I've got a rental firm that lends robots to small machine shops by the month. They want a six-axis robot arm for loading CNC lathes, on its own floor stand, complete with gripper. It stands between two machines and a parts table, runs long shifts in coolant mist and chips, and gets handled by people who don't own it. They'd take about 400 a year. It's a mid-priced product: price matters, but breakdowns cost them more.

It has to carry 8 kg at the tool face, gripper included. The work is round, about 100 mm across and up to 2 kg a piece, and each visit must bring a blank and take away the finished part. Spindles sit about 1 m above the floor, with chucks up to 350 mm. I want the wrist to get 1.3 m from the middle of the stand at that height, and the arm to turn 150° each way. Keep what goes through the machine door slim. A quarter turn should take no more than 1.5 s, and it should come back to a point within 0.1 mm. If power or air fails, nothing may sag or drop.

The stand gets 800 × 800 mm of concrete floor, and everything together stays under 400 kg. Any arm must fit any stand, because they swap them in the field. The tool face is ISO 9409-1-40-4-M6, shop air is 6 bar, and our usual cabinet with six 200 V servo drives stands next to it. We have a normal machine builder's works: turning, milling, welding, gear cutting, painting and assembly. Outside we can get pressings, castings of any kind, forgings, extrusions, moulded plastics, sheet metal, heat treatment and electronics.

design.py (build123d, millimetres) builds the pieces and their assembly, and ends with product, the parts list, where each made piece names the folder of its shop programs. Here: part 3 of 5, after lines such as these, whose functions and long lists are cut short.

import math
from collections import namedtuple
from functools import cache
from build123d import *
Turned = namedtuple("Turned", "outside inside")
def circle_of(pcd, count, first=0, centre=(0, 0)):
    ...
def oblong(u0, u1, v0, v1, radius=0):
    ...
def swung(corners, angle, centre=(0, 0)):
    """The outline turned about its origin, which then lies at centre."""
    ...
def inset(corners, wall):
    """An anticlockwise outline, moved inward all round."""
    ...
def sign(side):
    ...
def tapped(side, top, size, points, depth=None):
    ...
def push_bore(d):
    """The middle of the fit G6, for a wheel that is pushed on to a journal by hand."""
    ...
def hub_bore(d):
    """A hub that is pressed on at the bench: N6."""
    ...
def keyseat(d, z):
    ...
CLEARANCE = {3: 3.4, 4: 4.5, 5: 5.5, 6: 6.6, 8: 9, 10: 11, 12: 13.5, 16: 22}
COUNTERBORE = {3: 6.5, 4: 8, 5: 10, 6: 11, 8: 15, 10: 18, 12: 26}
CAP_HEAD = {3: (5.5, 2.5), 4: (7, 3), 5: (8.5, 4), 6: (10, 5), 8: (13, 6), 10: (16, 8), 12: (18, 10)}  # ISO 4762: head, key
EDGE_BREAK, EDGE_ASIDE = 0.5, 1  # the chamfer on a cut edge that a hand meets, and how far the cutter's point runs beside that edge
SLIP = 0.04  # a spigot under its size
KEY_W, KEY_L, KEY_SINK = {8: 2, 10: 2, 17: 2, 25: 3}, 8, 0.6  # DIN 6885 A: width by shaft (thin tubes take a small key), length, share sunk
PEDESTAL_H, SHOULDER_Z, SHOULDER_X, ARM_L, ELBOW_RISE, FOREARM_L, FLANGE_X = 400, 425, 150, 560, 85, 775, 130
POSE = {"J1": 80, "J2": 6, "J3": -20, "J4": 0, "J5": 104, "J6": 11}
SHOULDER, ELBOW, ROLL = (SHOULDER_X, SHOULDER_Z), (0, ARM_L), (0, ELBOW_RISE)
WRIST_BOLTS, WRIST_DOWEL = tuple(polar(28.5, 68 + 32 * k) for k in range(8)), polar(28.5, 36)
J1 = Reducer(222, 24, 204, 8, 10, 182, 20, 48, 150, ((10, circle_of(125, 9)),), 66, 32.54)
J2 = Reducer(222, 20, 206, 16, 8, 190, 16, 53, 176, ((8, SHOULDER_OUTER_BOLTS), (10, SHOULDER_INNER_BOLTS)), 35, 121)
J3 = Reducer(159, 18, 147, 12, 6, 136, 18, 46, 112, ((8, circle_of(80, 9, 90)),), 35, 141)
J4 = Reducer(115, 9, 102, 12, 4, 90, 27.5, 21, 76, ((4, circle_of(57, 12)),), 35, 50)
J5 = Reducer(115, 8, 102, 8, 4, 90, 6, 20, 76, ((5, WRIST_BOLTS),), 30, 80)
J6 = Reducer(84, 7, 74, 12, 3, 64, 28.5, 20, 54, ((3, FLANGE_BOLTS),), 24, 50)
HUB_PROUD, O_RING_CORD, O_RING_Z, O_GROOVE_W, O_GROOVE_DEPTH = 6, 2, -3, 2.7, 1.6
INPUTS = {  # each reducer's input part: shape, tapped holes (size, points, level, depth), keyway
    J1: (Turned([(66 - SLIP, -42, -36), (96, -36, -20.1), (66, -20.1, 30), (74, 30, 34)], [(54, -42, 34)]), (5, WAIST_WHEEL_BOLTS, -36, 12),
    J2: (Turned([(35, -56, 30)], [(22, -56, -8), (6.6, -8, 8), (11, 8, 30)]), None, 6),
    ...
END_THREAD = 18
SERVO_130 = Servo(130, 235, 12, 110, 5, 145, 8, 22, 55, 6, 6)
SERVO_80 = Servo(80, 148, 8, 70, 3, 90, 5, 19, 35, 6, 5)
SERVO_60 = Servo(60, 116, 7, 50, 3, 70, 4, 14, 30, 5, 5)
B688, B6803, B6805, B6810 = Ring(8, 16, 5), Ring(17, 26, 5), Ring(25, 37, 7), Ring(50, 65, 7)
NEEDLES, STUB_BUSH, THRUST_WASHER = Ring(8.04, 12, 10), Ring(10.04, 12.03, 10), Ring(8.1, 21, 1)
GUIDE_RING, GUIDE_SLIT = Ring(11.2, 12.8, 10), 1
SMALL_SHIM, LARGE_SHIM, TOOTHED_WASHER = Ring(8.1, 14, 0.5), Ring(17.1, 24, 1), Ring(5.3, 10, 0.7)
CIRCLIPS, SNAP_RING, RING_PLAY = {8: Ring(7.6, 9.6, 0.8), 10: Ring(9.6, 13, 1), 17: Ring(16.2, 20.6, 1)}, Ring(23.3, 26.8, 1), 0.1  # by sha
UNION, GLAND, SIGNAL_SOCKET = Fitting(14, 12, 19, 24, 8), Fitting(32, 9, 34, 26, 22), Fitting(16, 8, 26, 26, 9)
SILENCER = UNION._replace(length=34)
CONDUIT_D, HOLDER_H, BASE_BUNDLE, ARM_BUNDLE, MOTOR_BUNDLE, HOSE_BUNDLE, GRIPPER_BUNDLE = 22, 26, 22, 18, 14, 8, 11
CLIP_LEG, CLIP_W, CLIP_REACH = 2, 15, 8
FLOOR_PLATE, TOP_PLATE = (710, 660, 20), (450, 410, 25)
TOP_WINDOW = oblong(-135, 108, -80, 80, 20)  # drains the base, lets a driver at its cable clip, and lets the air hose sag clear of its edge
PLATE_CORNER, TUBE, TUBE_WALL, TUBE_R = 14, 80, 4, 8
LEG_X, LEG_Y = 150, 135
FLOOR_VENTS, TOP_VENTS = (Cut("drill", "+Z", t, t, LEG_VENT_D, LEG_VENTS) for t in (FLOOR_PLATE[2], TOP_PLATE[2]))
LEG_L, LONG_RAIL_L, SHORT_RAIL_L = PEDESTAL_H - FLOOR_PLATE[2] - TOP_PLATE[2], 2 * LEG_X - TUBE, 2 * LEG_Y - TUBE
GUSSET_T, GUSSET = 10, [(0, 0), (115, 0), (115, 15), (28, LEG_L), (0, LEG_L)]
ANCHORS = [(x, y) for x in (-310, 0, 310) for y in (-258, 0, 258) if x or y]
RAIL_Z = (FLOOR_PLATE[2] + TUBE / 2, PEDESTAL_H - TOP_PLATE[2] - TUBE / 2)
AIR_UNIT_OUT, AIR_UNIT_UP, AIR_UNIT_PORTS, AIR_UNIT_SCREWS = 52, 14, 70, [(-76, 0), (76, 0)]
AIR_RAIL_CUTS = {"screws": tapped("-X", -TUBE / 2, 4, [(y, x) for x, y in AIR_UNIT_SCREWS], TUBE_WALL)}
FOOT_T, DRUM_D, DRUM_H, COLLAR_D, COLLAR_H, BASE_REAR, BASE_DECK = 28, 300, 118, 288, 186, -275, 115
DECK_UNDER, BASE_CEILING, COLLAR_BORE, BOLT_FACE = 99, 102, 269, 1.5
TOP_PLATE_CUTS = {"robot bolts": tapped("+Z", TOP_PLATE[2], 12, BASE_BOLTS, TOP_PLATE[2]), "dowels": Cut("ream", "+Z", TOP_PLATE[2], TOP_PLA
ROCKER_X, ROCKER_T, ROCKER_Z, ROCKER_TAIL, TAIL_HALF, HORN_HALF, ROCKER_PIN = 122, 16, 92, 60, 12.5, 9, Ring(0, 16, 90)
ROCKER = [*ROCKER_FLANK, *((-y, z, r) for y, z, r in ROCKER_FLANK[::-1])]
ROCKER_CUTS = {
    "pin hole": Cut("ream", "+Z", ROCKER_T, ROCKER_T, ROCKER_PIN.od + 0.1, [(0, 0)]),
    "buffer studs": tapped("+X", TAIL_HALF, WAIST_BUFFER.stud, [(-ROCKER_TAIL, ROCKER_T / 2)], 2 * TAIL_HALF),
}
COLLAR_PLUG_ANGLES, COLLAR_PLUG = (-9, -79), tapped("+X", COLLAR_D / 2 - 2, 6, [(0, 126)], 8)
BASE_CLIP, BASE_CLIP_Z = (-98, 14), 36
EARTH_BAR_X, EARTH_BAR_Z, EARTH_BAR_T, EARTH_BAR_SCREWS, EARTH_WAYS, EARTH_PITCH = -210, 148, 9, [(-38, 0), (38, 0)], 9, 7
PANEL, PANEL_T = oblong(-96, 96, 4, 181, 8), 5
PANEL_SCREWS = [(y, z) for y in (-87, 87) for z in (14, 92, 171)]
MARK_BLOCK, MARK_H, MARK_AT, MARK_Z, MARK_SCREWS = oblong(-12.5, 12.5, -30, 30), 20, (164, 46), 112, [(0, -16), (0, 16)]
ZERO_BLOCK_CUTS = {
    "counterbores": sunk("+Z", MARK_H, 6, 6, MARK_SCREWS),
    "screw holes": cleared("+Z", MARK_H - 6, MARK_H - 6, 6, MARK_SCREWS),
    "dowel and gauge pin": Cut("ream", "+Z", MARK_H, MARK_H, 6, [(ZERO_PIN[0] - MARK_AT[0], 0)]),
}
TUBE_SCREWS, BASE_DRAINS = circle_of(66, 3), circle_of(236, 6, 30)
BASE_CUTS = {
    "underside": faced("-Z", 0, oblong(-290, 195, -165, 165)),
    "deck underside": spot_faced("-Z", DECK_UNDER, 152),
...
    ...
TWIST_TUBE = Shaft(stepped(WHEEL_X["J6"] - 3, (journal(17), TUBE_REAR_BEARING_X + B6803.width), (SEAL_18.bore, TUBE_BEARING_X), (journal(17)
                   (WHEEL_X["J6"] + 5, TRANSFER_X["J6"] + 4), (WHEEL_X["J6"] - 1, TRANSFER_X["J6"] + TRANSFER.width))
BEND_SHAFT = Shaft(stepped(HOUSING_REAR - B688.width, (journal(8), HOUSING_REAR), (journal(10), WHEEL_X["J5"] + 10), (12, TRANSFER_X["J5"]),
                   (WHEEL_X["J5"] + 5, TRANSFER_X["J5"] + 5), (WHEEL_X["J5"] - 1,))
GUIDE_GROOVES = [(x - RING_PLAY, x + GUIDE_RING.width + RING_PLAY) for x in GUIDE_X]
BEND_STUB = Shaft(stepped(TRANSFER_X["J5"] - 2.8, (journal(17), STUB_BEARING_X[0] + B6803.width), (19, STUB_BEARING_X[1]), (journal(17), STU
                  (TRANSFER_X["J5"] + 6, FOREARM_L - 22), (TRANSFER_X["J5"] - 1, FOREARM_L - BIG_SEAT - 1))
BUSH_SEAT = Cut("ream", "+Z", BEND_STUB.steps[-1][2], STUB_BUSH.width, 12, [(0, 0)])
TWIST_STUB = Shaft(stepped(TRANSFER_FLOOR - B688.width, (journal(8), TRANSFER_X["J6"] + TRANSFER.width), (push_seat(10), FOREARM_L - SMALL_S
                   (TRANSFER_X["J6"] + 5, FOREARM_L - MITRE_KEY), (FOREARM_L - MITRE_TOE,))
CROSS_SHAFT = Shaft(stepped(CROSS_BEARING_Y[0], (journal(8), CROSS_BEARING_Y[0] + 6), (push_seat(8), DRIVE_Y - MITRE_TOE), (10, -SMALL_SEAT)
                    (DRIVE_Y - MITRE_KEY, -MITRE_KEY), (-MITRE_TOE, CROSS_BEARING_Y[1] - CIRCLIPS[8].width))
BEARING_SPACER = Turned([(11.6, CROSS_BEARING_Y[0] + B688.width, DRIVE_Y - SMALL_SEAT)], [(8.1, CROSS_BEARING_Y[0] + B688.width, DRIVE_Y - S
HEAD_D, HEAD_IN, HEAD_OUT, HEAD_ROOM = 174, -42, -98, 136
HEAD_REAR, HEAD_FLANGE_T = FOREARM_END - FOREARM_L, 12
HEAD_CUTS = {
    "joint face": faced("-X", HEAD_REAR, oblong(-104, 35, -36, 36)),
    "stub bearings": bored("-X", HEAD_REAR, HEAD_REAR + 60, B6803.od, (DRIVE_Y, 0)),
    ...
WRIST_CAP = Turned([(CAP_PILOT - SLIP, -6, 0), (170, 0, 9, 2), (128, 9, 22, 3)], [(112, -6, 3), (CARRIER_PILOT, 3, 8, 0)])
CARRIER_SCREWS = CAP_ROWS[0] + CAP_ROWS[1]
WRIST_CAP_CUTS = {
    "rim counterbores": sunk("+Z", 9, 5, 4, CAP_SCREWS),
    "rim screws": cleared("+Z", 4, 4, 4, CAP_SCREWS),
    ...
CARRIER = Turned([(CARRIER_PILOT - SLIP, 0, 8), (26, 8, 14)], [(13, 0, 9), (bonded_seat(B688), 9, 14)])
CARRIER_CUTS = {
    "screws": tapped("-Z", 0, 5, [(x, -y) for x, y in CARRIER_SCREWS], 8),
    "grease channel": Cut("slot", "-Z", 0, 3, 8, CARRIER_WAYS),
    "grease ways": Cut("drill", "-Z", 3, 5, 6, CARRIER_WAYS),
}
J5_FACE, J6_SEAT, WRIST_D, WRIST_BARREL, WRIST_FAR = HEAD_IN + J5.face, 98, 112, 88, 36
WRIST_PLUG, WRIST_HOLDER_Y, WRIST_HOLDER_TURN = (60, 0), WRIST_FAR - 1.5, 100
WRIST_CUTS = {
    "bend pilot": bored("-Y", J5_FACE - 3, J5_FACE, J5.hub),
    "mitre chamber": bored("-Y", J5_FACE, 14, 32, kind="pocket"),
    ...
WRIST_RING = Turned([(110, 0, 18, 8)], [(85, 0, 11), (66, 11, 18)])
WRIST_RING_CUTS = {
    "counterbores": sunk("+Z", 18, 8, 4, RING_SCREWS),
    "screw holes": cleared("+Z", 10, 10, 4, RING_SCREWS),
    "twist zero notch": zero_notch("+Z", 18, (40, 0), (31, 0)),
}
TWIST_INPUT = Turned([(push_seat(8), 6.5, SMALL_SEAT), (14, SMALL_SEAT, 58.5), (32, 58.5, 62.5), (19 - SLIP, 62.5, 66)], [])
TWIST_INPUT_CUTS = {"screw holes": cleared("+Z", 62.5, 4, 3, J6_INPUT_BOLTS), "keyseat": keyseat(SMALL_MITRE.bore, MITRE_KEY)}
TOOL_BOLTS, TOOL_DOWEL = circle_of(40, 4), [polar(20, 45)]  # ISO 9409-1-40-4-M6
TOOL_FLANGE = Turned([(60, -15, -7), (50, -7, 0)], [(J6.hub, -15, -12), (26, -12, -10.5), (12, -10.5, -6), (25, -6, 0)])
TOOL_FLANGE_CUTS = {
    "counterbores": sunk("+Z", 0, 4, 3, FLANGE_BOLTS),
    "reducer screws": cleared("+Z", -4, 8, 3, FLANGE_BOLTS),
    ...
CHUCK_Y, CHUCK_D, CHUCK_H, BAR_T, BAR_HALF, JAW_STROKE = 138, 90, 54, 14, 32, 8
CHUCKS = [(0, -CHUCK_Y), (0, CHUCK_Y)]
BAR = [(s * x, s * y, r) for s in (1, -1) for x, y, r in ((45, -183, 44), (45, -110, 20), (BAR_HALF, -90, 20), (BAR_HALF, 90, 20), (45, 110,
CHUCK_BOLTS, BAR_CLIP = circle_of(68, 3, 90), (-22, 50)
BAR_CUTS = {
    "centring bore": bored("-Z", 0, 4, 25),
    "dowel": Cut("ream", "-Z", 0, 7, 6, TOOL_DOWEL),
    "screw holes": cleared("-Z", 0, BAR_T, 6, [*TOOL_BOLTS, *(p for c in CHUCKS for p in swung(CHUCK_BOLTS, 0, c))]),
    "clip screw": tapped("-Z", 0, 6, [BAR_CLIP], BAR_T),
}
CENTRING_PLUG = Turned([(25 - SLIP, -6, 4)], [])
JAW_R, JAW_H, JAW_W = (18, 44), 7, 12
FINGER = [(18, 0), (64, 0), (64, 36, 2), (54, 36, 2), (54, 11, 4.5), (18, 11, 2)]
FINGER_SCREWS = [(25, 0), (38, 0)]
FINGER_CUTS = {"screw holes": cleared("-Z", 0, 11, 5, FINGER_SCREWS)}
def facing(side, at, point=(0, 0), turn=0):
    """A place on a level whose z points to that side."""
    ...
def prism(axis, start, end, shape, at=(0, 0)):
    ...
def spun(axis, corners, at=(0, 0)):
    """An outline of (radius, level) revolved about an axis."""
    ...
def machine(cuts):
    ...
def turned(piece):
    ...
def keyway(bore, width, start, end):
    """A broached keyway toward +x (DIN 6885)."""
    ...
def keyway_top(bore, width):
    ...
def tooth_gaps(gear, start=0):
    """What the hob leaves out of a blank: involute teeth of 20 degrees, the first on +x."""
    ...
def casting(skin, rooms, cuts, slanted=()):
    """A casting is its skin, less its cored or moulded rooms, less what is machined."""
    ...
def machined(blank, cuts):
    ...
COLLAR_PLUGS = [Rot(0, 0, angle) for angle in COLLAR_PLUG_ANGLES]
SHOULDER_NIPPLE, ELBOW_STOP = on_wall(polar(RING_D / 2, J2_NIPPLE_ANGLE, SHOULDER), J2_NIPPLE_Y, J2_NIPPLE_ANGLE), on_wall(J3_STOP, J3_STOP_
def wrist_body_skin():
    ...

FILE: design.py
def wrist_body_rooms():
    with BuildPart() as room:
        add(spun("X", [(0, 0), (9, 0), (9, 53), (16, 53), (16, 72), (29, 72), (29, J6_SEAT + 40), (0, J6_SEAT + 40)]))
        add(prism("Y", J5_FACE - 25, 11, 26))
    return [room.part]


def make_wrist_body():
    return casting(wrist_body_skin(), wrist_body_rooms(), WRIST_CUTS)


# ================================================================ Plates, tubes and sheet
def plate(corners, thickness, holes=(), windows=()):
    """A flat piece on z = 0; holes are (diameter, points)."""
    with BuildPart() as part:
        add(prism("Z", 0, thickness, corners))
        for d, points in holes:
            with Locations(*points):
                Hole(d / 2)
        for window in windows:
            add(prism("Z", 0, thickness, window), mode=Mode.SUBTRACT)
    return part.part


def cropped(length, width, corner):
    x, y = length / 2, width / 2
    return [(s * u, s * v) for s in (1, -1) for u, v in ((x - corner, -y), (x, corner - y), (x, y - corner), (x - corner, y))]


# Outline, thickness, cut holes, tapped holes, windows
Flat = namedtuple("Flat", "corners thickness holes taps windows")
FLATS = {
    "floor plate": Flat(cropped(*FLOOR_PLATE[:2], PLATE_CORNER), FLOOR_PLATE[2], [(CLEARANCE[16], ANCHORS)], [], []),
    "top plate": Flat(cropped(*TOP_PLATE[:2], PLATE_CORNER), TOP_PLATE[2], [], [], [TOP_WINDOW]),
    "gusset": Flat(GUSSET, GUSSET_T, [], [], []),
    "rocker": Flat(ROCKER, ROCKER_T, [], [], []),
    "panel": Flat(PANEL, PANEL_T, [(CLEARANCE[5], PANEL_SCREWS), (14.5, [AIR_INLET])],
                  [(4, [p for at in SOCKETS for p in swung(SOCKET_SCREWS, 0, at)]), (5, [EARTH_STUD]), (3, swung(BOARD_HOLES, 0, BOARD_AT) + swung(BATTERY_SCREWS, 0, BATTERY_AT))],
                  [swung(inset(SOCKET_WINDOW, -SOCKET_ROOM), 0, at) for at in SOCKETS]),
    "duct plate": Flat(DUCT, DUCT_PLATE_T, [(CLEARANCE[6], DUCT_SCREWS), (CLEARANCE[5], DUCT_COVER_SCREWS), (DUCT_EYE, [SHOULDER])], [(6, [DUCT_CLIP])], [DUCT_WINDOW, DUCT_HOSE_SLOT]),
    "hatch": Flat(inset(HATCH, 0.5), HATCH_T, [(CLEARANCE[4], HATCH_SCREWS)], [], []),
    "box lid": Flat(oblong(BOX_X0, BOX_X1, -BOX_HALF, BOX_HALF, 3), BOX_T, [(CLEARANCE[5], BOX_FEET)], [], []),
}
BOX_FLOOR_HOLES = [(CLEARANCE[5], BOX_FEET), (CLEARANCE[4], VALVE_SCREWS), *((hole, [at]) for _, hole, at in BOX_GROMMETS.values())]


def flat(name):
    corners, thickness, holes, taps, windows = FLATS[name]
    return plate(corners, thickness, holes + taps, windows)


def rim_chamfered(blank):
    """A flat piece that is too long to tumble has its rim chamfered on both faces."""
    with BuildPart() as part:
        add(blank)
        chamfer([edge for face in part.faces().filter_by(Axis.Z) for edge in face.outer_wire().edges()], EDGE_BREAK)
    return part.part


def make_floor_plate():
    return machined(rim_chamfered(flat("floor plate")), {"vents": FLOOR_VENTS})


def make_top_plate():
    return machined(rim_chamfered(flat("top plate")), {"vents": TOP_VENTS, **TOP_PLATE_CUTS})


def make_gusset():
    return rim_chamfered(flat("gusset"))


def square_tube(length):
    with BuildPart() as tube:
        with BuildSketch():
            RectangleRounded(TUBE, TUBE, TUBE_R)
            RectangleRounded(TUBE - 2 * TUBE_WALL, TUBE - 2 * TUBE_WALL, TUBE_R - TUBE_WALL, mode=Mode.SUBTRACT)
        extrude(amount=length / 2, both=True)
    return tube.part


def make_leg():
    return square_tube(LEG_L)


def make_long_rail():
    return square_tube(LONG_RAIL_L)


def make_short_rail():
    return square_tube(SHORT_RAIL_L)


def make_air_unit_rail():
    return machined(make_long_rail(), AIR_RAIL_CUTS)


def make_connector_panel():
    return flat("panel")


def make_duct_plate():
    return flat("duct plate")


def make_arm_hatch():
    return flat("hatch")


def make_valve_box_lid():
    return flat("box lid")


def make_valve_box():
    """The long walls lap the short ones, and sealant closes the seams."""
    r, top = 2 * BOX_T, BOX_Z + BOX_H
    with BuildPart() as box:
        for axis, (u0, u1), (start, end) in (("Y", (BOX_X0, BOX_X1), (-BOX_HALF, BOX_HALF)), ("X", (-BOX_HALF, BOX_HALF), (BOX_X0, BOX_X1))):
            channel = [(u0, top), (u0, BOX_Z, r), (u1, BOX_Z, r), (u1, top), (u1 - BOX_T, top), (u1 - BOX_T, BOX_Z + BOX_T, BOX_T), (u0 + BOX_T, BOX_Z + BOX_T, BOX_T), (u0 + BOX_T, top)]
            add(prism(axis, start + r, end - r, channel))
        for s in (1, -1):
            add(prism("Y", s * BOX_HALF, s * (BOX_HALF - BOX_T), oblong(BOX_X0, BOX_X1, BOX_Z + r + BOX_T, top)))
        for x in (BOX_X0, BOX_X1 - BOX_T):
            add(prism("X", x, x + BOX_T, oblong(BOX_T + BOX_SEAM - BOX_HALF, BOX_HALF - BOX_T - BOX_SEAM, BOX_Z + r + BOX_T, top)))
        for d, points in BOX_FLOOR_HOLES:
            with Locations(*((x, y, BOX_Z) for x, y in points)):
                Hole(d / 2)
        for union in BOX_UNIONS:
            add(prism("Y", -BOX_HALF, BOX_T - BOX_HALF, UNION.thread + 0.5, union), mode=Mode.SUBTRACT)
        add(prism("Y", BOX_HALF - BOX_T, BOX_HALF, SILENCER.thread + 0.5, BOX_EXHAUST), mode=Mode.SUBTRACT)
        add(prism("X", BOX_X1 - BOX_T, BOX_X1, GLAND.thread + 0.5, BOX_GLAND), mode=Mode.SUBTRACT)
    return box.part


def make_zero_block():
    return machined(prism("Z", 0, MARK_H, MARK_BLOCK), ZERO_BLOCK_CUTS)

def make_stop_rocker():
    return machined(flat("rocker"), ROCKER_CUTS)


def make_motor_plate():
    return machined(prism("X", MOTOR_PLATE_X, HOUSING_REAR, MOTOR_PLATE), MOTOR_PLATE_CUTS)


def make_gripper_bar():
    return machined(rim_chamfered(prism("Z", 0, BAR_T, BAR)), BAR_CUTS)


def make_finger():
    return machined(prism("Y", -JAW_W / 2, JAW_W / 2, FINGER), FINGER_CUTS)


def make_battery_board():
    return plate(oblong(-BOARD[0] / 2, BOARD[0] / 2, -BOARD[1] / 2, BOARD[1] / 2), BOARD[2], [(3.2, BOARD_HOLES)])


# ================================================================ Turned pieces, shafts and gears
def make_cable_tube():
    return machined(turned(CABLE_TUBE), CABLE_TUBE_CUTS)


def make_hub_cap():
    return machined(turned(HUB_CAP), HUB_CAP_CUTS)


def make_forearm_adapter():
    return machined(turned(ADAPTER), ADAPTER_CUTS)


def make_roll_tube():
    return machined(turned(ROLL_TUBE), ROLL_TUBE_CUTS)


def make_tube_liner():
    return turned(TUBE_LINER)


def make_bearing_spacer():
    return turned(BEARING_SPACER)


def make_wrist_cap():
    return machined(turned(WRIST_CAP), WRIST_CAP_CUTS)


def make_bearing_carrier():
    return machined(turned(CARRIER), CARRIER_CUTS)


def make_wrist_ring():
    return machined(turned(WRIST_RING), WRIST_RING_CUTS)


def make_twist_pinion_shaft():
    return machined(turned(TWIST_INPUT), TWIST_INPUT_CUTS)


def make_tool_flange():
    return machined(turned(TOOL_FLANGE), TOOL_FLANGE_CUTS)


def make_centring_plug():
    return turned(CENTRING_PLUG)


def size_at(shaft, z):
    return next(round(d) for d, start, end in shaft.steps if start <= z < end)


def keyseats(shaft):
    return {f"keyseat {k + 1}": keyseat(size_at(shaft, z), z) for k, z in enumerate(shaft.keys)}


def ring_grooves(shaft):
    """Diameter, from and to."""
    rings = [(CIRCLIPS[size_at(shaft, z)], z) for z in shaft.rings]
    return [(ring.bore, z - RING_PLAY / 2, z + ring.width + RING_PLAY / 2) for ring, z in rings]


def drive_shaft(shaft):
    with BuildPart() as part:
        add(turned(Turned(shaft.steps, [])))
        if shaft.bore:
            add(prism("Z", shaft.steps[0][1], shaft.steps[-1][2], shaft.bore), mode=Mode.SUBTRACT)
        for d, start, end in ring_grooves(shaft):
            add(spun("Z", oblong(d / 2, d, start, end)), mode=Mode.SUBTRACT)
        machine(keyseats(shaft))
    return part.part


def make_bend_shaft():
    with BuildPart() as part:
        add(drive_shaft(BEND_SHAFT))
        for start, end in GUIDE_GROOVES:
            add(spun("Z", oblong(GUIDE_RING.bore / 2, GUIDE_RING.od / 2, start, end)), mode=Mode.SUBTRACT)
    return part.part


def make_twist_tube():
    return drive_shaft(TWIST_TUBE)


def make_bend_stub():
    return machined(drive_shaft(BEND_STUB), {"bush seat": BUSH_SEAT})


def make_twist_stub():
    return drive_shaft(TWIST_STUB)


def make_cross_shaft():
    return drive_shaft(CROSS_SHAFT)


def tip_d(gear):
    return gear.module * (gear.teeth + 2)


# Teeth, where they start, the turned blank, the keyway (bore, width, from, to), other cuts
Spur = namedtuple("Spur", "gear start blank keyway cuts")


def keyed_wheel(gear, bore, hub=None):
    """A hub (diameter, length) bears on the inner ring of the bearing beside it."""
    steps = stepped(0, (tip_d(gear), gear.width), *([(hub[0], gear.width + hub[1])] if hub else []))
    length, size = steps[-1][2], round(bore)
    return Spur(gear, 0, Turned(steps, [(bore, 0, length)]), (size, KEY_W[size], 0, length), {})


def motor_pinion(joint):
    gear, start = WRIST_PINION[joint], WHEEL_X[joint] - 1 - MOTOR_PLATE_X
    end = start + gear.width
    blank = Turned([(PINION_HUB_D, PINION_HUB_Z, start), (tip_d(gear), start, end)], [(SERVO_60.shaft, PINION_HUB_Z, end)])
    set_screw = tapped("-X", -PINION_HUB_D / 2, 5, [(0, SET_SCREW_Z)], 7)
    return Spur(gear, start, blank, (SERVO_60.shaft, SERVO_60.key, PINION_HUB_Z, end), {"set screw": set_screw})


# The rear bearing of the twist tube floats in one hub of the roll wheel; the other hub stops on the roll tube's bearing.
ROLL_HUBS = (TUBE_REAR_BEARING_X - WHEEL_X["J4"], ROLL_BEARING_X - WHEEL_X["J4"])
ROLL_WHEEL_BLANK = Turned(stepped(ROLL_HUBS[0], (36, 0), (tip_d(WRIST_WHEEL["J4"]), WRIST_WHEEL["J4"].width), (30, ROLL_HUBS[1])),
                          stepped(ROLL_HUBS[0], (push_bore(B6803.od), 0), (hub_bore(B6805.bore), ROLL_HUBS[1])))
SPURS = {
    "waist wheel": Spur(WAIST_WHEEL, 0, WAIST_WHEEL_BLANK, None, WAIST_WHEEL_CUTS),
    "waist pinion": Spur(WAIST_PINION, 0, WAIST_PINION_BLANK, (SERVO_130.shaft, SERVO_130.key, *WAIST_KEYWAY), {}),
    "roll pinion": motor_pinion("J4"),
    "bend pinion": motor_pinion("J5"),
    "twist pinion": motor_pinion("J6"),
    "roll wheel": Spur(WRIST_WHEEL["J4"], 0, ROLL_WHEEL_BLANK, (B6805.bore, KEY_W[B6805.bore], *ROLL_HUBS), {}),
    "bend wheel": keyed_wheel(WRIST_WHEEL["J5"], push_bore(10)),
    "twist wheel": keyed_wheel(WRIST_WHEEL["J6"], push_bore(17), (21, TUBE_REAR_BEARING_X - WHEEL_X["J6"] - WRIST_WHEEL["J6"].width)),
    "tube gear": keyed_wheel(TRANSFER, push_bore(17), (21, TRANSFER_X["J6"] - TUBE_BEARING_X - B6803.width)),
    "shaft gear": keyed_wheel(TRANSFER, hub_bore(10)),
    "stub gear": keyed_wheel(TRANSFER, hub_bore(8), (12, TRANSFER_X["J6"] - TRANSFER_FLOOR)),
    "idler": Spur(IDLER, 0, Turned([(tip_d(IDLER), 0, IDLER.width)], [(hub_bore(NEEDLES.od), 0, IDLER.width)]), None, {}),
}


def spur(name):
    gear, start, blank, key, cuts = SPURS[name]
    with BuildPart() as part:
        add(turned(blank))
        add(tooth_gaps(gear, start), mode=Mode.SUBTRACT)
        if key:
            add(keyway(*key), mode=Mode.SUBTRACT)
        if cuts:
            machine(cuts)
    return part.part


def make_waist_wheel():
    return spur("waist wheel")


def make_waist_pinion():
    return spur("waist pinion")


def make_roll_pinion():
    return spur("roll pinion")


def make_bend_pinion():
    return spur("bend pinion")


def make_twist_pinion():
    return spur("twist pinion")


def make_roll_wheel():
    return spur("roll wheel")


def make_bend_wheel():
    return spur("bend wheel")


def make_twist_wheel():
    return spur("twist wheel")


def make_tube_gear():
    return spur("tube gear")


def make_shaft_gear():
    return spur("shaft gear")


def make_stub_gear():
    return spur("stub gear")


def make_idler():
    return spur("idler")


# ================================================================ Bought units
def servo_sockets(servo):
    """Middles of the mouths of the power and the encoder socket."""
    half = servo.frame / 2
    if servo is SERVO_130:
        return (half + 12, 0, -0.6 * servo.length), (half + 10, 30, -0.9 * servo.length)
    return (half + 6, 9, 14 - servo.length), (half + 5, -9, 14 - servo.length)


@cache
def servo_stator(servo):
    """Flange face on z = 0, shaft toward +z, sockets toward +x."""
    half, bolts = servo.frame / 2, circle_of(servo.pcd, 4, 45)
    with BuildPart() as part:
        add(prism("Z", -servo.length, 0, cropped(servo.frame, servo.frame, 0.04 * servo.frame)))
        notch = bolts[0][0] - CAP_HEAD[servo.screw][0] / 2 - 1
        for k in range(4):
            add(prism("Z", -servo.length, -servo.flange, swung(oblong(notch, servo.frame, notch, servo.frame, 4), 90 * k)), mode=Mode.SUBTRACT)
        chamfer(part.faces().sort_by(Axis.Z)[0].edges(), 0.02 * servo.frame)
        for seam in (0.55, 0.78):  # brake and encoder housings
            with BuildSketch(Plane.XY.offset(-seam * servo.length)):
                Rectangle(2 * servo.frame, 2 * servo.frame)
                Rectangle(servo.frame - 2, servo.frame - 2, mode=Mode.SUBTRACT)
            extrude(amount=1.5, mode=Mode.SUBTRACT)
        add(prism("Z", 0, servo.pilot_h, servo.pilot - SLIP))
        for (x, y, z), size in zip(servo_sockets(servo), (1, 0.7)):
            if servo is SERVO_130:
                add(prism("X", half - 2, x, 22 * size, (y, z)))
            else:
                add(prism("Z", z - 11, z, oblong(half - 2, 2 * x - half, y - 8 * size, y + 8 * size)))
        add([prism("Z", -servo.flange, 0, CLEARANCE[servo.screw], p) for p in bolts], mode=Mode.SUBTRACT)
        add(prism("Z", -half, servo.pilot_h, servo.shaft + 0.1), mode=Mode.SUBTRACT)
    return part.part


@cache
def servo_rotor(servo):
    with BuildPart() as part:
        add(turned(Turned([(servo.shaft, 0.1 - servo.frame / 2, servo.shaft_l)], [])))
        add(prism("Z", 0.2 * servo.shaft_l, 0.65 * servo.shaft_l, oblong(0, keyway_top(servo.shaft, servo.key) - 0.3, -servo.key / 2, servo.key / 2)))
        add(prism("Z", servo.shaft_l - END_THREAD, servo.shaft_l, servo.end_screw), mode=Mode.SUBTRACT)
    return part.part


def output_start(unit):
    """A cycloidal carrier runs right through its case; a strain wave output lies in front of the flexspline."""
    return -unit.back if unit in (J1, J2, J3) else 4


def reducer_case(unit):
    """The flange seats on z = 0, and the output looks toward +z."""
    with BuildPart() as part:
        add(turned(Turned([(unit.body - SLIP, -unit.back, 0), (unit.od, 0, unit.flange), (unit.body, unit.flange, unit.face - HUB_PROUD)], [])))
        add(prism("Z", output_start(unit) - 0.1, unit.face, unit.hub + 0.1), mode=Mode.SUBTRACT)
        Hole(unit.bore / 2 + 0.05)
        add(spun("Z", oblong(unit.body / 2 - O_GROOVE_DEPTH, unit.od, O_RING_Z - O_GROOVE_W / 2, O_RING_Z + O_GROOVE_W / 2)), mode=Mode.SUBTRACT)
        with Locations(*circle_of(unit.pcd, unit.count)):
            Hole(CLEARANCE[unit.screw] / 2)
    return part.part


def reducer_output(unit):
    with BuildPart() as part:
        add(turned(Turned([(unit.hub - SLIP, output_start(unit), unit.face)], [(unit.bore + 0.1, output_start(unit), unit.face)])))
        add([prism("Z", unit.face - 2 * d, unit.face, d, p) for d, points in unit.taps for p in points], mode=Mode.SUBTRACT)
        if unit is J1:  # recess for the centre gear's collar
            d, start, _ = INPUTS[J1][0].outside[-1]
            add(prism("Z", start - 0.1, unit.face, d + 1), mode=Mode.SUBTRACT)
        if unit is J5:
            add(prism("Z", unit.face - 7, unit.face, 5, (WRIST_DOWEL[0], -WRIST_DOWEL[1])), mode=Mode.SUBTRACT)
    return part.part


def reducer_input(unit):
    shape, taps, key = INPUTS[unit]
    with BuildPart() as part:
        add(turned(shape))
        if taps:
            d, points, z, depth = taps
            add([prism("Z", z, z + depth, d, p) for p in points], mode=Mode.SUBTRACT)
        if key:
            add(keyway(shape.inside[0][0], key, *shape.inside[0][1:]), mode=Mode.SUBTRACT)
        if unit is J5:
            add(seated_key(BIG_MITRE.bore, -7))
    return part.part


def o_ring(d, in_bore=False):
    """As it lies in its groove, which is cut in a spigot or in a bore of this diameter."""
    with BuildPart() as part:
        Torus((d + O_GROOVE_DEPTH if in_bore else d - O_GROOVE_DEPTH) / 2, O_RING_CORD / 2)
    return part.part


@cache
def mitre_gear(mitre):
    """The cones' apex at the origin, the hub toward +z, a tooth and the keyway on +x, the set screw on -x."""
    m, r = mitre.module, mitre.module * mitre.teeth / 2
    toe = 1 - mitre.width / (r * math.sqrt(2))
    on_back_cone = lambda height, across=0: Vector(r + height * m / math.sqrt(2), across * m, r - height * m / math.sqrt(2))
    flank = [(-1.4, 0.92), (-0.5, 0.88), (0, 0.77), (0.5, 0.58), (1, 0.34)]  # 0.06 modules of backlash
    heel = [on_back_cone(h, a) for h, a in flank] + [on_back_cone(h, -a) for h, a in flank[::-1]]
    root = on_back_cone(-1.25)
    with BuildPart() as tooth:
        loft([Face(Wire.make_polygon([p * share for p in heel])) for share in (1, toe)], ruled=True)
    with BuildPart() as part:
        add(spun("Z", [(mitre.bore / 2, root.Z * toe), (root.X * toe, root.Z * toe), (root.X, root.Z), (root.X - m / 2, root.Z + m / 2), (mitre.hub / 2, root.Z + m / 2), (mitre.hub / 2, mitre.back), (mitre.bore / 2, mitre.back)]))
        with PolarLocations(0, mitre.teeth):
            add(tooth.part)
        add(keyway(mitre.bore, KEY_W[mitre.bore], 0, mitre.back), mode=Mode.SUBTRACT)
        add(prism("X", -mitre.hub / 2, 0, 3, (0, mitre.back - MITRE_SCREW_IN)), mode=Mode.SUBTRACT)
    return part.part


@cache
def sleeve(bore, od, width):
    with BuildPart() as part:
        with BuildSketch():
            Circle(od / 2)
            if bore:
                Circle(bore / 2, mode=Mode.SUBTRACT)
        extrude(amount=width)
        chamfer(part.edges().filter_by(GeomType.CIRCLE), min(0.3, width / 10))
    return part.part


def inner_ring(bearing):
    """Its bore is drawn at the middle of its tolerance, which lies below the nominal size."""
    return sleeve(bearing.bore - 0.005, (2 * bearing.bore + bearing.od) / 3, bearing.width)


def outer_ring(bearing):
    return sleeve((2 * bearing.bore + bearing.od) / 3 + 0.1, bearing.od, bearing.width)


def ball_row(bearing, play=0):
    race = (2 * bearing.bore + bearing.od) / 3
    return Pos(0, 0, bearing.width / 3 - play / 2) * sleeve(race - 1, race + 3 + play, bearing.width / 3 + play)


@cache
def lip_seal(seal):
    """Its lip looks toward -z."""
    r, rim, w = seal.bore / 2, seal.od / 2, seal.width
    t = w / 4
    return spun("Z", [(rim, 0), (rim, w), (r + 0.75 * t, w), (r, t), (r + t / 4, t / 2), (r + 1.25 * t, t / 2), (r + 1.5 * t, w - t), (rim - t, w - t), (rim - t, 0)])


@cache
def screw(d, length, button=False):
    """ISO 4762, or ISO 7380 with a button head; the head bears on z = 0."""
    head, key = CAP_HEAD[d]
    top = [(0.95 * d, 0), (0.95 * d, 0.1 * d), (0.72 * d, 0.4 * d), (0.4 * d, 0.55 * d)] if button else [(head / 2, 0), (head / 2, 0.9 * d), (head / 2 - 0.1 * d, d)]
    with BuildPart() as part:
        add(spun("Z", [(0, -length), (0.4 * d, -length), (d / 2, 0.1 * d - length), (d / 2, 0), *top, (0, top[-1][1])]))
        with BuildSketch(Plane.XY.offset(top[-1][1])):
            RegularPolygon(key * (0.38 if button else 0.5), 6, major_radius=False)
        extrude(amount=-0.55 * top[-1][1], mode=Mode.SUBTRACT)
    return part.part


def hexagon(across, start, end):
    with BuildPart() as part:
        with BuildSketch(Plane.XY.offset(start)):
            RegularPolygon(across / 2, 6, major_radius=False)
        extrude(amount=end - start)
    return part.part


@cache
def nut(d, across, height):
    with BuildPart() as part:
        add(hexagon(across, 0, height))
        Hole(d / 2)
    return part.part


@cache
def standoff(d, across, length, stud):
    with BuildPart() as part:
        add(hexagon(across, 0, length))
        add(prism("Z", -stud, 0, d))
        add(prism("Z", length - 2 * d, length, d), mode=Mode.SUBTRACT)
    return part.part


@cache
def parallel_key(width):
    with BuildPart() as part:
        with BuildSketch(Plane.YZ):
            SlotOverall(KEY_L, width, rotation=90)
        extrude(amount=width)
    return part.part


def seated_key(d, z):
    return Pos(d / 2 - KEY_SINK * KEY_W[d], 0, z) * parallel_key(KEY_W[d])


def make_eye_bolt():  # DIN 580 M12
    with BuildPart() as part:
        add(spun("Z", [(0, -20.5), (6, -20.5), (6, 0), (15, 0), (15, 3), (9, 10), (0, 10)]))
        with Locations(Plane.YZ.shift_origin((0, 0, 26.5))):
            Torus(21, 5.4)
    return part.part


@cache
def make_grease_nipple():  # DIN 71412 A M6
    with BuildPart() as part:
        add(spun("Z", [(0, -5.5), (3, -5.5), (3, 4), (2.2, 6), (3.25, 8, 1.5), (2, 10), (0, 10)]))
        add(hexagon(7, 0, 3))
    return part.part


@cache
def set_screw(d, length):
    with BuildPart() as part:
        add(spun("Z", [(0, -length), (0.35 * d, -length), (d / 2, 0.15 * d - length), (d / 2, 0), (0, 0)]))
        add(hexagon(d / 2, -0.4 * length, 0), mode=Mode.SUBTRACT)
    return part.part


@cache
def stop_buffer(buffer):
    """Its steel plate bears on z = 0."""
    r, stud = buffer.d / 2, buffer.stud / 2
    return spun("Z", [(0, -buffer.stud_l), (stud, -buffer.stud_l), (stud, 0), (r, 0), (r, 5), (r - 0.5, 5), (r - 0.5, buffer.length, 3), (0, buffer.length)])


@cache
def circlip(size):
    ring = CIRCLIPS[size]
    eyes = [(ring.od / 2 + 0.2, y) for y in (-2.4, 2.4)] if size > 8 else []  # the smallest has none, to clear the mitre gears
    with BuildPart() as part:
        add([prism("Z", 0, ring.width, ring.od), *(prism("Z", 0, ring.width, 3.6, eye) for eye in eyes)])
        add([prism("Z", 0, ring.width, ring.bore), *(prism("Z", 0, ring.width, 1.6, eye) for eye in eyes)], mode=Mode.SUBTRACT)
        add(prism("Z", 0, ring.width, oblong(0, ring.od, -0.8, 0.8)), mode=Mode.SUBTRACT)
    return part.part


def make_earth_bar():
    with BuildPart() as part:
        add(plate(oblong(-45, 45, -5, 5), EARTH_BAR_T, [(CLEARANCE[5], EARTH_BAR_SCREWS)]))
        with BuildSketch(Plane.XY.offset(EARTH_BAR_T)):  # terminal screws
            with GridLocations(EARTH_PITCH, 0, EARTH_WAYS, 1):
                Circle(2.7)
        extrude(amount=3)
    return part.part


@cache
def make_snap_ring():
    return plate(SNAP_RING.od, SNAP_RING.width, [(SNAP_RING.bore, [(0, 0)])], [oblong(0, SNAP_RING.od, -2.5, 2.5)])


def guide_ring():
    return plate(GUIDE_RING.od, GUIDE_RING.width, [(GUIDE_RING.bore, [(0, 0)])], [oblong(0, GUIDE_RING.od, -GUIDE_SLIT / 2, GUIDE_SLIT / 2)])


def clip_centre(d):
    return (-d / 2 - CLIP_REACH, 0, d / 2 + CLIP_LEG + 0.3)


@cache
def p_clip(d):
    """The screw at the origin, the bundle along y."""
    x, _, z = clip_centre(d)
    with BuildPart() as part:
        add(prism("Y", -CLIP_W / 2, CLIP_W / 2, d + 2 * CLIP_LEG, (x, z)))
        add(prism("Z", 0, CLIP_LEG, [(x, -CLIP_W / 2), (5.5, -CLIP_W / 2, 5), (5.5, CLIP_W / 2, 5), (x, CLIP_W / 2)]))
        add(prism("Y", -CLIP_W, CLIP_W, d, (x, z)), mode=Mode.SUBTRACT)
        Hole(3.2)
    return part.part


@cache
def bulkhead(fitting):
    """The collar bears on z = 0, and the thread points to -z."""
    with BuildPart() as part:
        add(turned(Turned([(fitting.thread, -fitting.inside, 0), (fitting.d, 0, fitting.length, 1.5)], [])))
        add(hexagon(fitting.d + 1, 0, 5))
        Hole(fitting.bore / 2)
    return part.part


def make_tie_mount():
    with BuildPart() as part:
        add(prism("Z", 0, 1.5, oblong(-10, 10, -10, 10, 2)))
        add(prism("Z", 0, 5, oblong(-5, 5, -3, 3)))
        add(prism("Y", -3, 3, oblong(-2.7, 2.7, 1.5, 3.5)), mode=Mode.SUBTRACT)
    return part.part


def grommet(inside, hole, wall):
    r, bore, lip = hole / 2, inside / 2, 3 if hole > 20 else 2
    return spun("Z", [(bore, -wall - lip), (r + lip, -wall - lip, lip - 1), (r + lip, -wall), (r, -wall), (r, 0), (r + lip, 0), (r + lip, lip, lip - 1), (bore, lip)])


@cache
def make_socket_housing():
    with BuildPart() as part:
        add(plate(oblong(-21.5, 21.5, -46.5, 46.5, 5), 4, [(CLEARANCE[4], SOCKET_SCREWS)]))
        add(prism("Z", 0, SOCKET_H, oblong(-21.5, 21.5, -36.5, 36.5, 5)))
        for x in (-24, 21.5):  # locking lever
            add(prism("X", x, x + 2.5, oblong(-30, 30, 12, 24, 5)))
        add(prism("Z", 0, SOCKET_H, SOCKET_WINDOW), mode=Mode.SUBTRACT)
    return part.part


@cache
def make_socket_insert():
    with BuildPart() as part:
        add(prism("Z", INSERT_BACK, INSERT_FACE, SOCKET_WINDOW))
        with BuildSketch(Plane.XY.offset(INSERT_FACE)):
            with GridLocations(4.5, 7, 6, 7):
                Circle(0.8)
        extrude(amount=CONTACT_H)
    return part.part


def module_body(module):
    """Two lugs at each of its places lie in windows of the frame."""
    z = sum(FRAME_Z) / 2
    with BuildPart() as part:
        add(prism("Z", INSERT_BACK, INSERT_FACE, oblong(-MODULE_W / 2, MODULE_W / 2, module.y - module.length / 2, module.y + module.length / 2)))
        with Locations((0, module.y, z)), GridLocations(0, MODULE_PLACE, 1, round(module.length / MODULE_PLACE)):
            Box(*MODULE_LUGS)
    return part.part


def make_module_frame():  # its hinge and its four captive M3 screws are not drawn
    with BuildPart() as part:
        add(prism("Z", *FRAME_Z, SOCKET_WINDOW))
        add([module_body(module) for module in (PHASE_MODULE, BRAKE_MODULE)], mode=Mode.SUBTRACT)
        for at in FRAME_EARTHS:
            add(prism("Z", INSERT_BACK, FRAME_Z[0], swung(oblong(-5, 5, -4, 4, 1), 0, at)))  # terminal
            add(prism("Z", FRAME_Z[1], INSERT_FACE + CONTACT_H + EARTH_LEAD, 4, at))
    return part.part


def pin_module(module):
    with BuildPart() as part:
        add(module_body(module))
        with BuildSketch(Plane.XY.offset(INSERT_FACE)):
            with Locations((0, module.y)), GridLocations(*module.pitches, *module.counts):
                Circle(module.pin_d / 2)
        extrude(amount=CONTACT_H)
    return part.part


def make_battery_pack():
    with BuildPart() as part:
        add(plate(oblong(-35, 35, -6, 6, 4), 3, [(CLEARANCE[3], BATTERY_SCREWS)]))
        add(prism("Z", 0, 9, oblong(-25, 25, -27, 27, 3)))
        for x in (-15.5, 0, 15.5):
            add(prism("Y", -25, 25, 14.5, (x, 10)))
    return part.part


def make_air_unit():
    """Filter-regulator and lubricator on their bracket, which lies on z = 0; y is up."""
    with BuildPart() as part:
        add(plate(oblong(-84, 84, -9, 24, 4), 2, [(CLEARANCE[4], AIR_UNIT_SCREWS)]))
        add(prism("Z", 0, AIR_UNIT_OUT + 16, oblong(-5, 5, -4, 24)))
        add(prism("X", -AIR_UNIT_PORTS, AIR_UNIT_PORTS, 16, (AIR_UNIT_UP, AIR_UNIT_OUT)))
        for x, knob, height in ((-31, 30, 32), (31, 16, 24)):
            add(prism("Y", AIR_UNIT_UP - 20, AIR_UNIT_UP + 20, oblong(x - 26, x + 26, AIR_UNIT_OUT - 21, AIR_UNIT_OUT + 21, 6)))
            add(spun("Y", [(0, -60), (4, -60), (4, -50), (18, -50, 10), (18, 0), (knob / 2, 0), (knob / 2, 30 + height, 3), (0, 30 + height)], (x, AIR_UNIT_OUT)))
        add(prism("Z", AIR_UNIT_OUT, AIR_UNIT_OUT + 25, 28, (-31, AIR_UNIT_UP)))  # gauge
    return part.part


def make_valve_block():
    with BuildPart() as part:
        add(prism("Z", 0, 32, oblong(-26, 26, -38, 38, 2)))
        for y in (-12, 12):
            add(prism("Z", 32, 54, oblong(-34, 34, y - 9, y + 9, 2)))
        add(prism("Z", 0, 50, oblong(-48, -24, -19, -1, 2)))  # inlet with its check valve
        add(prism("Y", -46, -19, 16, (-38, 14)))  # pressure switch
        add([prism("Z", 0, 10, 4, (0, y)) for _, y in VALVE_SCREWS], mode=Mode.SUBTRACT)
    return part.part


@cache
def make_conduit_holder():
    """Stands on z = 0, and takes the conduit along x."""
    with BuildPart() as part:
        add(spun("X", [(0, -20), (15, -20), (20, -12, 4), (20, 12, 4), (15, 20), (0, 20)], (0, HOLDER_H)))
        add(prism("Z", 0, 14, 26))
        add(prism("X", -20, 20, CONDUIT_D, (0, HOLDER_H)), mode=Mode.SUBTRACT)
        add(prism("Z", 5, 50, COUNTERBORE[6]), mode=Mode.SUBTRACT)
        Hole(CLEARANCE[6] / 2)
    return part.part


@cache
def make_chuck_body():
    with BuildPart() as part:
        add(turned(Turned([(CHUCK_D, 0, 16), (CHUCK_D - 2, 16, 18), (CHUCK_D, 18, CHUCK_H, 2)], [])))
        for k in range(3):
            add(prism("Z", CHUCK_H - 10.05, CHUCK_H, swung(oblong(JAW_R[0] - JAW_STROKE, 50, -JAW_W / 2 - 0.05, JAW_W / 2 + 0.05), 120 * k)), mode=Mode.SUBTRACT)
            add(prism("Z", CHUCK_H - 10.05, CHUCK_H - 4.95, swung(oblong(JAW_R[0] - JAW_STROKE, 50, -JAW_W / 2 - 3.05, JAW_W / 2 + 3.05), 120 * k)), mode=Mode.SUBTRACT)
            add(prism("Z", 0, CHUCK_H, swung(oblong(41, 50, -2, 2), 120 * k + 45)), mode=Mode.SUBTRACT)  # switch grooves
        add([prism("Z", 0, 12, 6, p) for p in CHUCK_BOLTS], mode=Mode.SUBTRACT)
    return part.part


@cache
def make_chuck_jaw():
    with BuildPart() as part:
        add(prism("Z", CHUCK_H - 10, CHUCK_H + JAW_H, oblong(*JAW_R, -JAW_W / 2, JAW_W / 2)))
        add(prism("Z", CHUCK_H - 10, CHUCK_H - 5, oblong(*JAW_R, -JAW_W / 2 - 3, JAW_W / 2 + 3)))
        add([prism("Z", CHUCK_H - 4, CHUCK_H + JAW_H, 5, p) for p in FINGER_SCREWS], mode=Mode.SUBTRACT)
    return part.part


# ================================================================ Where each link stands
FLOOR = Rot(0, 0, -POSE["J1"])
BASE = FLOOR * Pos(0, 0, PEDESTAL_H)
TURRET = BASE * Rot(0, 0, POSE["J1"])
LOWER = TURRET * Pos(SHOULDER_X, 0, SHOULDER_Z) * Rot(0, POSE["J2"], 0)
UPPER = LOWER * Pos(0, 0, ARM_L) * Rot(0, POSE["J3"], 0)
FORE = UPPER * Pos(0, 0, ELBOW_RISE) * Rot(POSE["J4"], 0, 0)
HEAD = FORE * Pos(FOREARM_L, 0, 0)
WRIST = HEAD * Rot(0, POSE["J5"], 0)
TOOL = WRIST * Pos(FLANGE_X, 0, 0) * Rot(0, 90, 0) * Rot(0, 0, POSE["J6"])


def half_tooth(gear):
    return 180 / gear.teeth


def meshed(angle, wheel, pinion):
    """The turn of a pinion that stands at this angle from a wheel with a tooth on +x."""
    return angle + 180 + angle * wheel.teeth / pinion.teeth + half_tooth(pinion)


def ring_of(frame, side, at, points):
    return [frame * facing(side, at, p) for p in points]


def amid(frame, groove):
    return frame * facing(groove.side, groove.top - sign(groove.side) * groove.depth / 2, groove.points[0])


def mouth(frame, cut, hole=0):
    return frame * facing(cut.side, cut.top, cut.points[hole])


def case_bolts(place, unit):
    return ring_of(place, "+Z", unit.flange, circle_of(unit.pcd, unit.count))


# Reducers, motors and shafts; every gear is turned so that its teeth lie in the gaps of its mate.
WAIST_UNIT = TURRET * facing("-Z", J1_SEAT)
WAIST_GEAR = TURRET * Pos(0, 0, WAIST_WHEEL_Z) * Rot(0, 0, WAIST_MOTOR_ANGLE + half_tooth(WAIST_WHEEL))
WAIST_SERVO = TURRET * facing("-Z", TURRET_DECK, WAIST_MOTOR, -90)
WAIST_ROTOR = TURRET * facing("-Z", TURRET_DECK, WAIST_MOTOR, -WAIST_MOTOR_ANGLE)

SHOULDER_UNIT, SHOULDER_SERVO = TURRET * facing("-Y", J2_SEAT, SHOULDER), TURRET * facing("-Y", J2_MOTOR_Y, SHOULDER, -90)
ELBOW_UNIT, ELBOW_SERVO = UPPER * facing("-Y", J3_SEAT), UPPER * facing("-Y", J3_MOTOR_Y)
ROLL_UNIT, BEND_UNIT, TWIST_UNIT = UPPER * facing("+X", J4_SEAT, ROLL), HEAD * facing("+Y", HEAD_IN), WRIST * facing("+X", J6_SEAT)
WRIST_SERVO = {j: UPPER * facing("+X", MOTOR_PLATE_X, WRIST_MOTOR[j], turn) for j, turn in (("J4", 180), ("J5", 90), ("J6", 90))}
WRIST_ROTOR = {j: UPPER * facing("+X", MOTOR_PLATE_X, WRIST_MOTOR[j], meshed(a, WRIST_WHEEL[j], WRIST_PINION[j])) for j, a in WRIST_MOTOR_ANGLE.items()}
ROLL_LINE, STUB_LINE = FORE * facing("+X", 0), FORE * facing("+X", 0, (DRIVE_Y, 0))
IDLER_LINE = FORE * facing("+X", 0, (IDLER_Y, 0), half_tooth(TRANSFER))
BEND_LINE, CROSS_LINE = (HEAD * facing("+Y", 0, turn=half_tooth(mitre)) for mitre in (BIG_MITRE, SMALL_MITRE))
TWIST_LINE = WRIST * facing("+X", 0, turn=-POSE["J5"])
FLIP = Rot(180, 0, 0)
BEND_MITRES = [STUB_LINE * Pos(0, 0, FOREARM_L) * FLIP, BEND_LINE * Pos(0, 0, DRIVE_Y)]  # the second is pressed against the shoulder of the reducer's input
TWIST_MITRES = [BEND_MITRES[0], CROSS_LINE * Pos(0, 0, DRIVE_Y) * FLIP, CROSS_LINE * FLIP, TWIST_LINE]
MITRE_SCREWS = [place * facing("-X", -mitre.bore / 2 - 3, (0, mitre.back - MITRE_SCREW_IN)) for mitre, places in ((BIG_MITRE, BEND_MITRES[:1]), (SMALL_MITRE, TWIST_MITRES[1:])) for place in places]
SHAFTS = [(ROLL_LINE, TWIST_TUBE), (STUB_LINE, BEND_STUB), (ROLL_LINE, BEND_SHAFT), (STUB_LINE, TWIST_STUB), (CROSS_LINE, CROSS_SHAFT)]
PANEL_OUT = BASE_REAR - PANEL_T
SOCKET_PLACES = ring_of(BASE, "-X", PANEL_OUT, SOCKETS)
POWER_PLACE, SIGNAL_PLACE = SOCKET_PLACES
BOARD_PLACE, BATTERY_PLACE = BASE * facing("+X", BASE_REAR + BOARD_LIFT, BOARD_AT), BASE * facing("+X", BASE_REAR, BATTERY_AT)
AIR_UNIT = FLOOR * facing("-Y", -LEG_Y - TUBE / 2, (0, RAIL_Z[1]))
VALVES = UPPER * Pos(VALVE_X, 0, BOX_Z + BOX_T)
UNIONS = [(BASE * facing("-X", PANEL_OUT, AIR_INLET), PANEL_T), *((place, BOX_T) for place in ring_of(UPPER, "-Y", -BOX_HALF, BOX_UNIONS))]
EXHAUST = UPPER * facing("+Y", BOX_HALF, BOX_EXHAUST)
EARTH_BAR = BASE * facing("-X", EARTH_BAR_X - TOOTHED_WASHER.width, (0, EARTH_BAR_Z))
# Earth points are masked from paint, and each has a toothed washer
EARTH_POINTS = [*ring_of(EARTH_BAR, "+Z", -TOOTHED_WASHER.width, EARTH_BAR_SCREWS), BASE * facing("+X", BASE_REAR, EARTH_STUD), LOWER * facing("+Y", ARM_CLIP_Y, ARM_EARTH)]
CLIPS = [BASE * facing("-Z", BASE_CLIP_Z, BASE_CLIP, -90), TURRET * facing("-X", TURRET_CLIP_X, TURRET_CLIP, 90), TURRET * facing("-Y", DUCT_IN, DUCT_CLIP, DUCT_SLOPE - 90),
         *ring_of(LOWER, "+Y", ARM_CLIP_Y, ARM_CLIPS), UPPER * facing("-Y", LINK_IN - 6, LINK_CLIP, PORT_ANGLE - 90)]
HOSE_CLIPS = [place * Pos(0, 0, CLIP_LEG) * Rot(0, 0, 180) for place in CLIPS[1:]]  # in the base the hose lies free, and twists over its whole length
TIE_MOUNT = UPPER * facing("+Y", TIE_Y, TIE_AT)
HOLDERS = [FORE * Pos(HOLDER_X, 0, HOLDER_Z), WRIST * facing("+Y", WRIST_HOLDER_Y, turn=WRIST_HOLDER_TURN)]
BAR_CLIP_PLACE = TOOL * facing("+Z", BAR_T, BAR_CLIP, 90)
CHUCK_PLACES = ring_of(TOOL, "+Z", BAR_T, CHUCKS)
JAW_PLACES = [place * Rot(0, 0, 120 * k) for place in CHUCK_PLACES for k in range(3)]
LEGS = [(sx * LEG_X, sy * LEG_Y) for sx in (1, -1) for sy in (1, -1)]
GUSSET_PLACES = [FLOOR * Pos(x, y, FLOOR_PLATE[2]) * Rot(0, 0, angle) * facing("-Y", GUSSET_T / 2, (TUBE / 2, 0)) for x, y in LEGS for angle in (90 - math.copysign(90, x), math.copysign(90, y))]
ROCKER_PLACE = BASE * Pos(ROCKER_X, 0, ROCKER_Z)


def lifted(places, height):
    return [place * Pos(0, 0, height) for place in places]


def motor_bolts(place, servo):
    return ring_of(place, "-Z", -servo.flange, circle_of(servo.pcd, 4, 45))


def under_heads(frame, cut):
    """Screws whose heads lie where a cut ends: at the far end of a clearance hole, or on the floor of a counterbore."""
    side = cut.side if cut.kind == "pocket" else ("-" if cut.side[0] == "+" else "+") + cut.side[1]
    return ring_of(frame, side, cut.top - sign(cut.side) * cut.depth, cut.points)


HUB_CAP_PLACE, ADAPTER_PLACE, CAP_PLACE = LOWER * facing("-Y", ELBOW_HUB_OUT, ELBOW), FORE * facing("+X", J4_FACE), HEAD * facing("-Y", HEAD_OUT)
WAIST_PINION_PLACE = WAIST_ROTOR * FLIP * Pos(0, 0, WAIST_PINION_Z - TURRET_DECK)
# Waist, shoulder, elbow, gear case and transfer gears each have a nipple and an outlet. The wrist is filled through the plug of its body, and vents through its cap or its access plugs
GREASE_NIPPLES = [mouth(TURRET, TURRET_CUTS["waist grease nipple"]), TURRET * SHOULDER_NIPPLE, mouth(UPPER, HOUSING_CUTS["elbow grease nipple"]),
                  mouth(UPPER, HOUSING_CUTS["gear case grease nipple"]), mouth(FORE, FOREARM_CUTS["grease nipple"])]
GREASE_PLUGS = [mouth(TURRET, TURRET_CUTS["waist grease plug"]), mouth(TURRET, TURRET_CUTS["shoulder grease plug"]), mouth(UPPER, HOUSING_CUTS["elbow grease plug"]),
                mouth(UPPER, HOUSING_CUTS["gear case plugs"]), mouth(FORE, FOREARM_CUTS["grease plug"]), mouth(UPPER, HOUSING_CUTS["gear case plugs"], 1),
                mouth(CAP_PLACE, WRIST_CAP_CUTS["grease plug"]), mouth(WRIST, WRIST_CUTS["grease plug"])]
# Cap screws are class 12.9, and all screws go in with thread locker.
# Sealant closes the reducers' output pilots, the motor plate, the wrist's joints, the covers, the valve box and the screw heads in the input gears; it is not drawn
SCREWS = {  # size, body, places; "B" is a button head
    "air unit": ("M4x8", "base", ring_of(AIR_UNIT, "+Z", 2, AIR_UNIT_SCREWS)),
    "foot": ("M12x45", "base", under_heads(BASE, BASE_CUTS["foot bolt faces"])),
    "zero block": ("M6x25", "base", under_heads(BASE * Pos(*MARK_AT, MARK_Z), ZERO_BLOCK_CUTS["counterbores"])),
    "waist carrier": ("M10x35", "base", ring_of(BASE, "-Z", DECK_UNDER, J1.taps[0][1])),
    "cable tube": ("M4x10", "base", ring_of(BASE, "-Z", DECK_UNDER - 4, TUBE_SCREWS)),
    "collar plugs": ("B M6x8", "base", [mouth(BASE * place, COLLAR_PLUG) for place in COLLAR_PLUGS]),
    "base clip": ("M6x12", "base", lifted(CLIPS[:1], CLIP_LEG)),
    "panel": ("M5x12", "base", ring_of(BASE, "-X", PANEL_OUT, PANEL_SCREWS)),
    "sockets": ("M4x8", "base", [p for place in SOCKET_PLACES for p in ring_of(place, "+Z", 4, SOCKET_SCREWS)]),
    "earth": ("B M5x6", "base", lifted(EARTH_POINTS[2:3], TOOTHED_WASHER.width + 1)),
    "earth bar": ("M5x16", "base", ring_of(EARTH_BAR, "+Z", EARTH_BAR_T, EARTH_BAR_SCREWS)),
    "arm earth": ("B M5x8", "lower arm", lifted(EARTH_POINTS[3:], TOOTHED_WASHER.width + 1)),
    "board": ("M3x6", "base", ring_of(BOARD_PLACE, "+Z", BOARD[2], BOARD_HOLES)),
    "battery": ("M3x6", "base", ring_of(BATTERY_PLACE, "+Z", 3, BATTERY_SCREWS)),
    "waist case": ("M10x40", "turret", case_bolts(WAIST_UNIT, J1)),
    "waist wheel": ("M5x20", "J1 input", under_heads(WAIST_GEAR, WAIST_WHEEL_CUTS["counterbores"])),
    "waist pinion": ("M6x45", "J1 rotor", [WAIST_PINION_PLACE * facing("-Z", WAIST_PINION_BLANK.inside[0][2])]),
    "waist motor": ("M8x25", "turret", motor_bolts(WAIST_SERVO, SERVO_130)),
    "shoulder case": ("M8x35", "turret", case_bolts(SHOULDER_UNIT, J2)),
    "shoulder input": ("M6x30", "J2 rotor", lifted([SHOULDER_UNIT], INPUTS[J2][0].inside[1][2])),
    "shoulder motor": ("M8x25", "turret", motor_bolts(SHOULDER_SERVO, SERVO_130)),
    "bracket plug": ("B M6x8", "turret", [mouth(TURRET, TURRET_CUTS["accessory hole"])]),
    "turret clip": ("M6x12", "turret", lifted(HOSE_CLIPS[:1], CLIP_LEG)),
    "duct clip": ("M6x10", "turret", lifted(HOSE_CLIPS[1:2], CLIP_LEG)),
    "duct plate": ("M6x16", "turret", ring_of(TURRET, "-Y", DUCT_IN, DUCT_SCREWS)),
    "shoulder duct": ("B M5x16", "turret", ring_of(TURRET, "+Y", TURRET_NEAR, DUCT_COVER_SCREWS)),
    "rear cover": ("M5x45", "turret", under_heads(TURRET, REAR_COVER_CUTS["counterbores"])),
    "shoulder outer": ("M8x25", "lower arm", under_heads(LOWER, ARM_CUTS["outer bolt faces"])),
    "shoulder inner": ("M10x30", "lower arm", under_heads(LOWER, ARM_CUTS["inner bolt faces"])),
    "elbow output": ("M8x25", "lower arm", under_heads(LOWER, ARM_CUTS["elbow bolt faces"])),
    "hub cap": ("M5x12", "lower arm", under_heads(HUB_CAP_PLACE, HUB_CAP_CUTS["counterbores"])),
    "arm clips": ("M6x12", "lower arm", lifted(HOSE_CLIPS[2:4], CLIP_LEG)),
    "hatch": ("B M4x8", "lower arm", ring_of(LOWER, "+Y", HATCH_Y + HATCH_T, HATCH_SCREWS)),
    "elbow case": ("M6x30", "upper arm", case_bolts(ELBOW_UNIT, J3)),
    "elbow input": ("M5x25", "J3 rotor", lifted([ELBOW_UNIT], INPUTS[J3][0].inside[1][2])),
    "elbow motor": ("M5x16", "upper arm", motor_bolts(ELBOW_SERVO, SERVO_80)),
    "roll case": ("M4x16", "upper arm", case_bolts(ROLL_UNIT, J4)),
    "roll tube": ("M3x10", "J4 input", under_heads(ROLL_LINE, ROLL_TUBE_CUTS["screw holes"])),
    "motor plate": ("M5x12", "upper arm", under_heads(UPPER, MOTOR_PLATE_CUTS["counterbores"])),
    "wrist motors": ("M4x16", "upper arm", [p for place in WRIST_SERVO.values() for p in motor_bolts(place, SERVO_60)]),
    "motor cover": ("M5x40", "upper arm", under_heads(UPPER, MOTOR_COVER_CUTS["screw holes"])),
    "motor pod": ("M5x16", "upper arm", under_heads(UPPER, POD_CUTS["screw holes"])),
    "elbow duct": ("M5x16", "upper arm", under_heads(UPPER, LINK_CUTS["foot screws"])),
    "elbow clip": ("M6x12", "upper arm", lifted(HOSE_CLIPS[4:], CLIP_LEG)),
    "duct lid": ("M4x12", "upper arm", under_heads(UPPER, LID_CUTS["screw holes"])),
    "valves": ("B M4x8", "upper arm", ring_of(UPPER, "-Z", BOX_Z, VALVE_SCREWS)),
    "box lid": ("B M5x8", "upper arm", ring_of(UPPER, "+Z", BOX_Z + BOX_H + BOX_T, BOX_FEET)),
    "adapter": ("M4x16", "forearm", under_heads(ADAPTER_PLACE, ADAPTER_CUTS["counterbores"])),
    "forearm": ("M6x25", "forearm", ring_of(FORE, "+X", FOREARM_ROOT + FOREARM_FLANGE, FOREARM_BOLTS)),
    "forearm holder": ("M6x12", "forearm", lifted(HOLDERS[:1], 5)),
    "head flange": ("M5x25", "forearm", ring_of(HEAD, "+X", HEAD_REAR + HEAD_FLANGE_T, HEAD_FRONT_BOLTS)),
    "head neck": ("M5x80", "forearm", under_heads(HEAD, HEAD_CUTS["neck screws"])),
    "bend case": ("M4x16", "forearm", case_bolts(BEND_UNIT, J5)),
    "wrist cap": ("M4x12", "forearm", under_heads(CAP_PLACE, WRIST_CAP_CUTS["rim counterbores"])),
    "carrier": ("M5x16", "forearm", ring_of(CAP_PLACE, "+Z", WRIST_CAP_CUTS["carrier screws"].top, CARRIER_SCREWS)),
    "wrist body": ("M5x50", "wrist", under_heads(WRIST, WRIST_CUTS["counterbores"])),
    "twist case": ("M3x12", "wrist", case_bolts(TWIST_UNIT, J6)),
    "wrist ring": ("M4x16", "wrist", under_heads(TWIST_UNIT, WRIST_RING_CUTS["counterbores"])),
    "twist pinion": ("M3x8", "J6 input", under_heads(TWIST_LINE, TWIST_INPUT_CUTS["screw holes"])),
    "tool flange": ("M3x12", "flange", under_heads(TOOL, TOOL_FLANGE_CUTS["counterbores"])),
    "gripper bar": ("M6x25", "flange", ring_of(TOOL, "+Z", BAR_T, TOOL_BOLTS)),
    "chucks": ("M6x25", "flange", [p for place in CHUCK_PLACES for p in ring_of(place, "-Z", -BAR_T, CHUCK_BOLTS)]),
    "wrist holder": ("M6x12", "wrist", lifted(HOLDERS[1:], 5)),
    "bar clip": ("M6x12", "flange", lifted([BAR_CLIP_PLACE], CLIP_LEG)),
    **{f"finger {k + 1}": ("M5x20", f"jaw {k + 1}", under_heads(place * Pos(0, 0, CHUCK_H + JAW_H), FINGER_CUTS["screw holes"])) for k, place in enumerate(JAW_PLACES)},
}
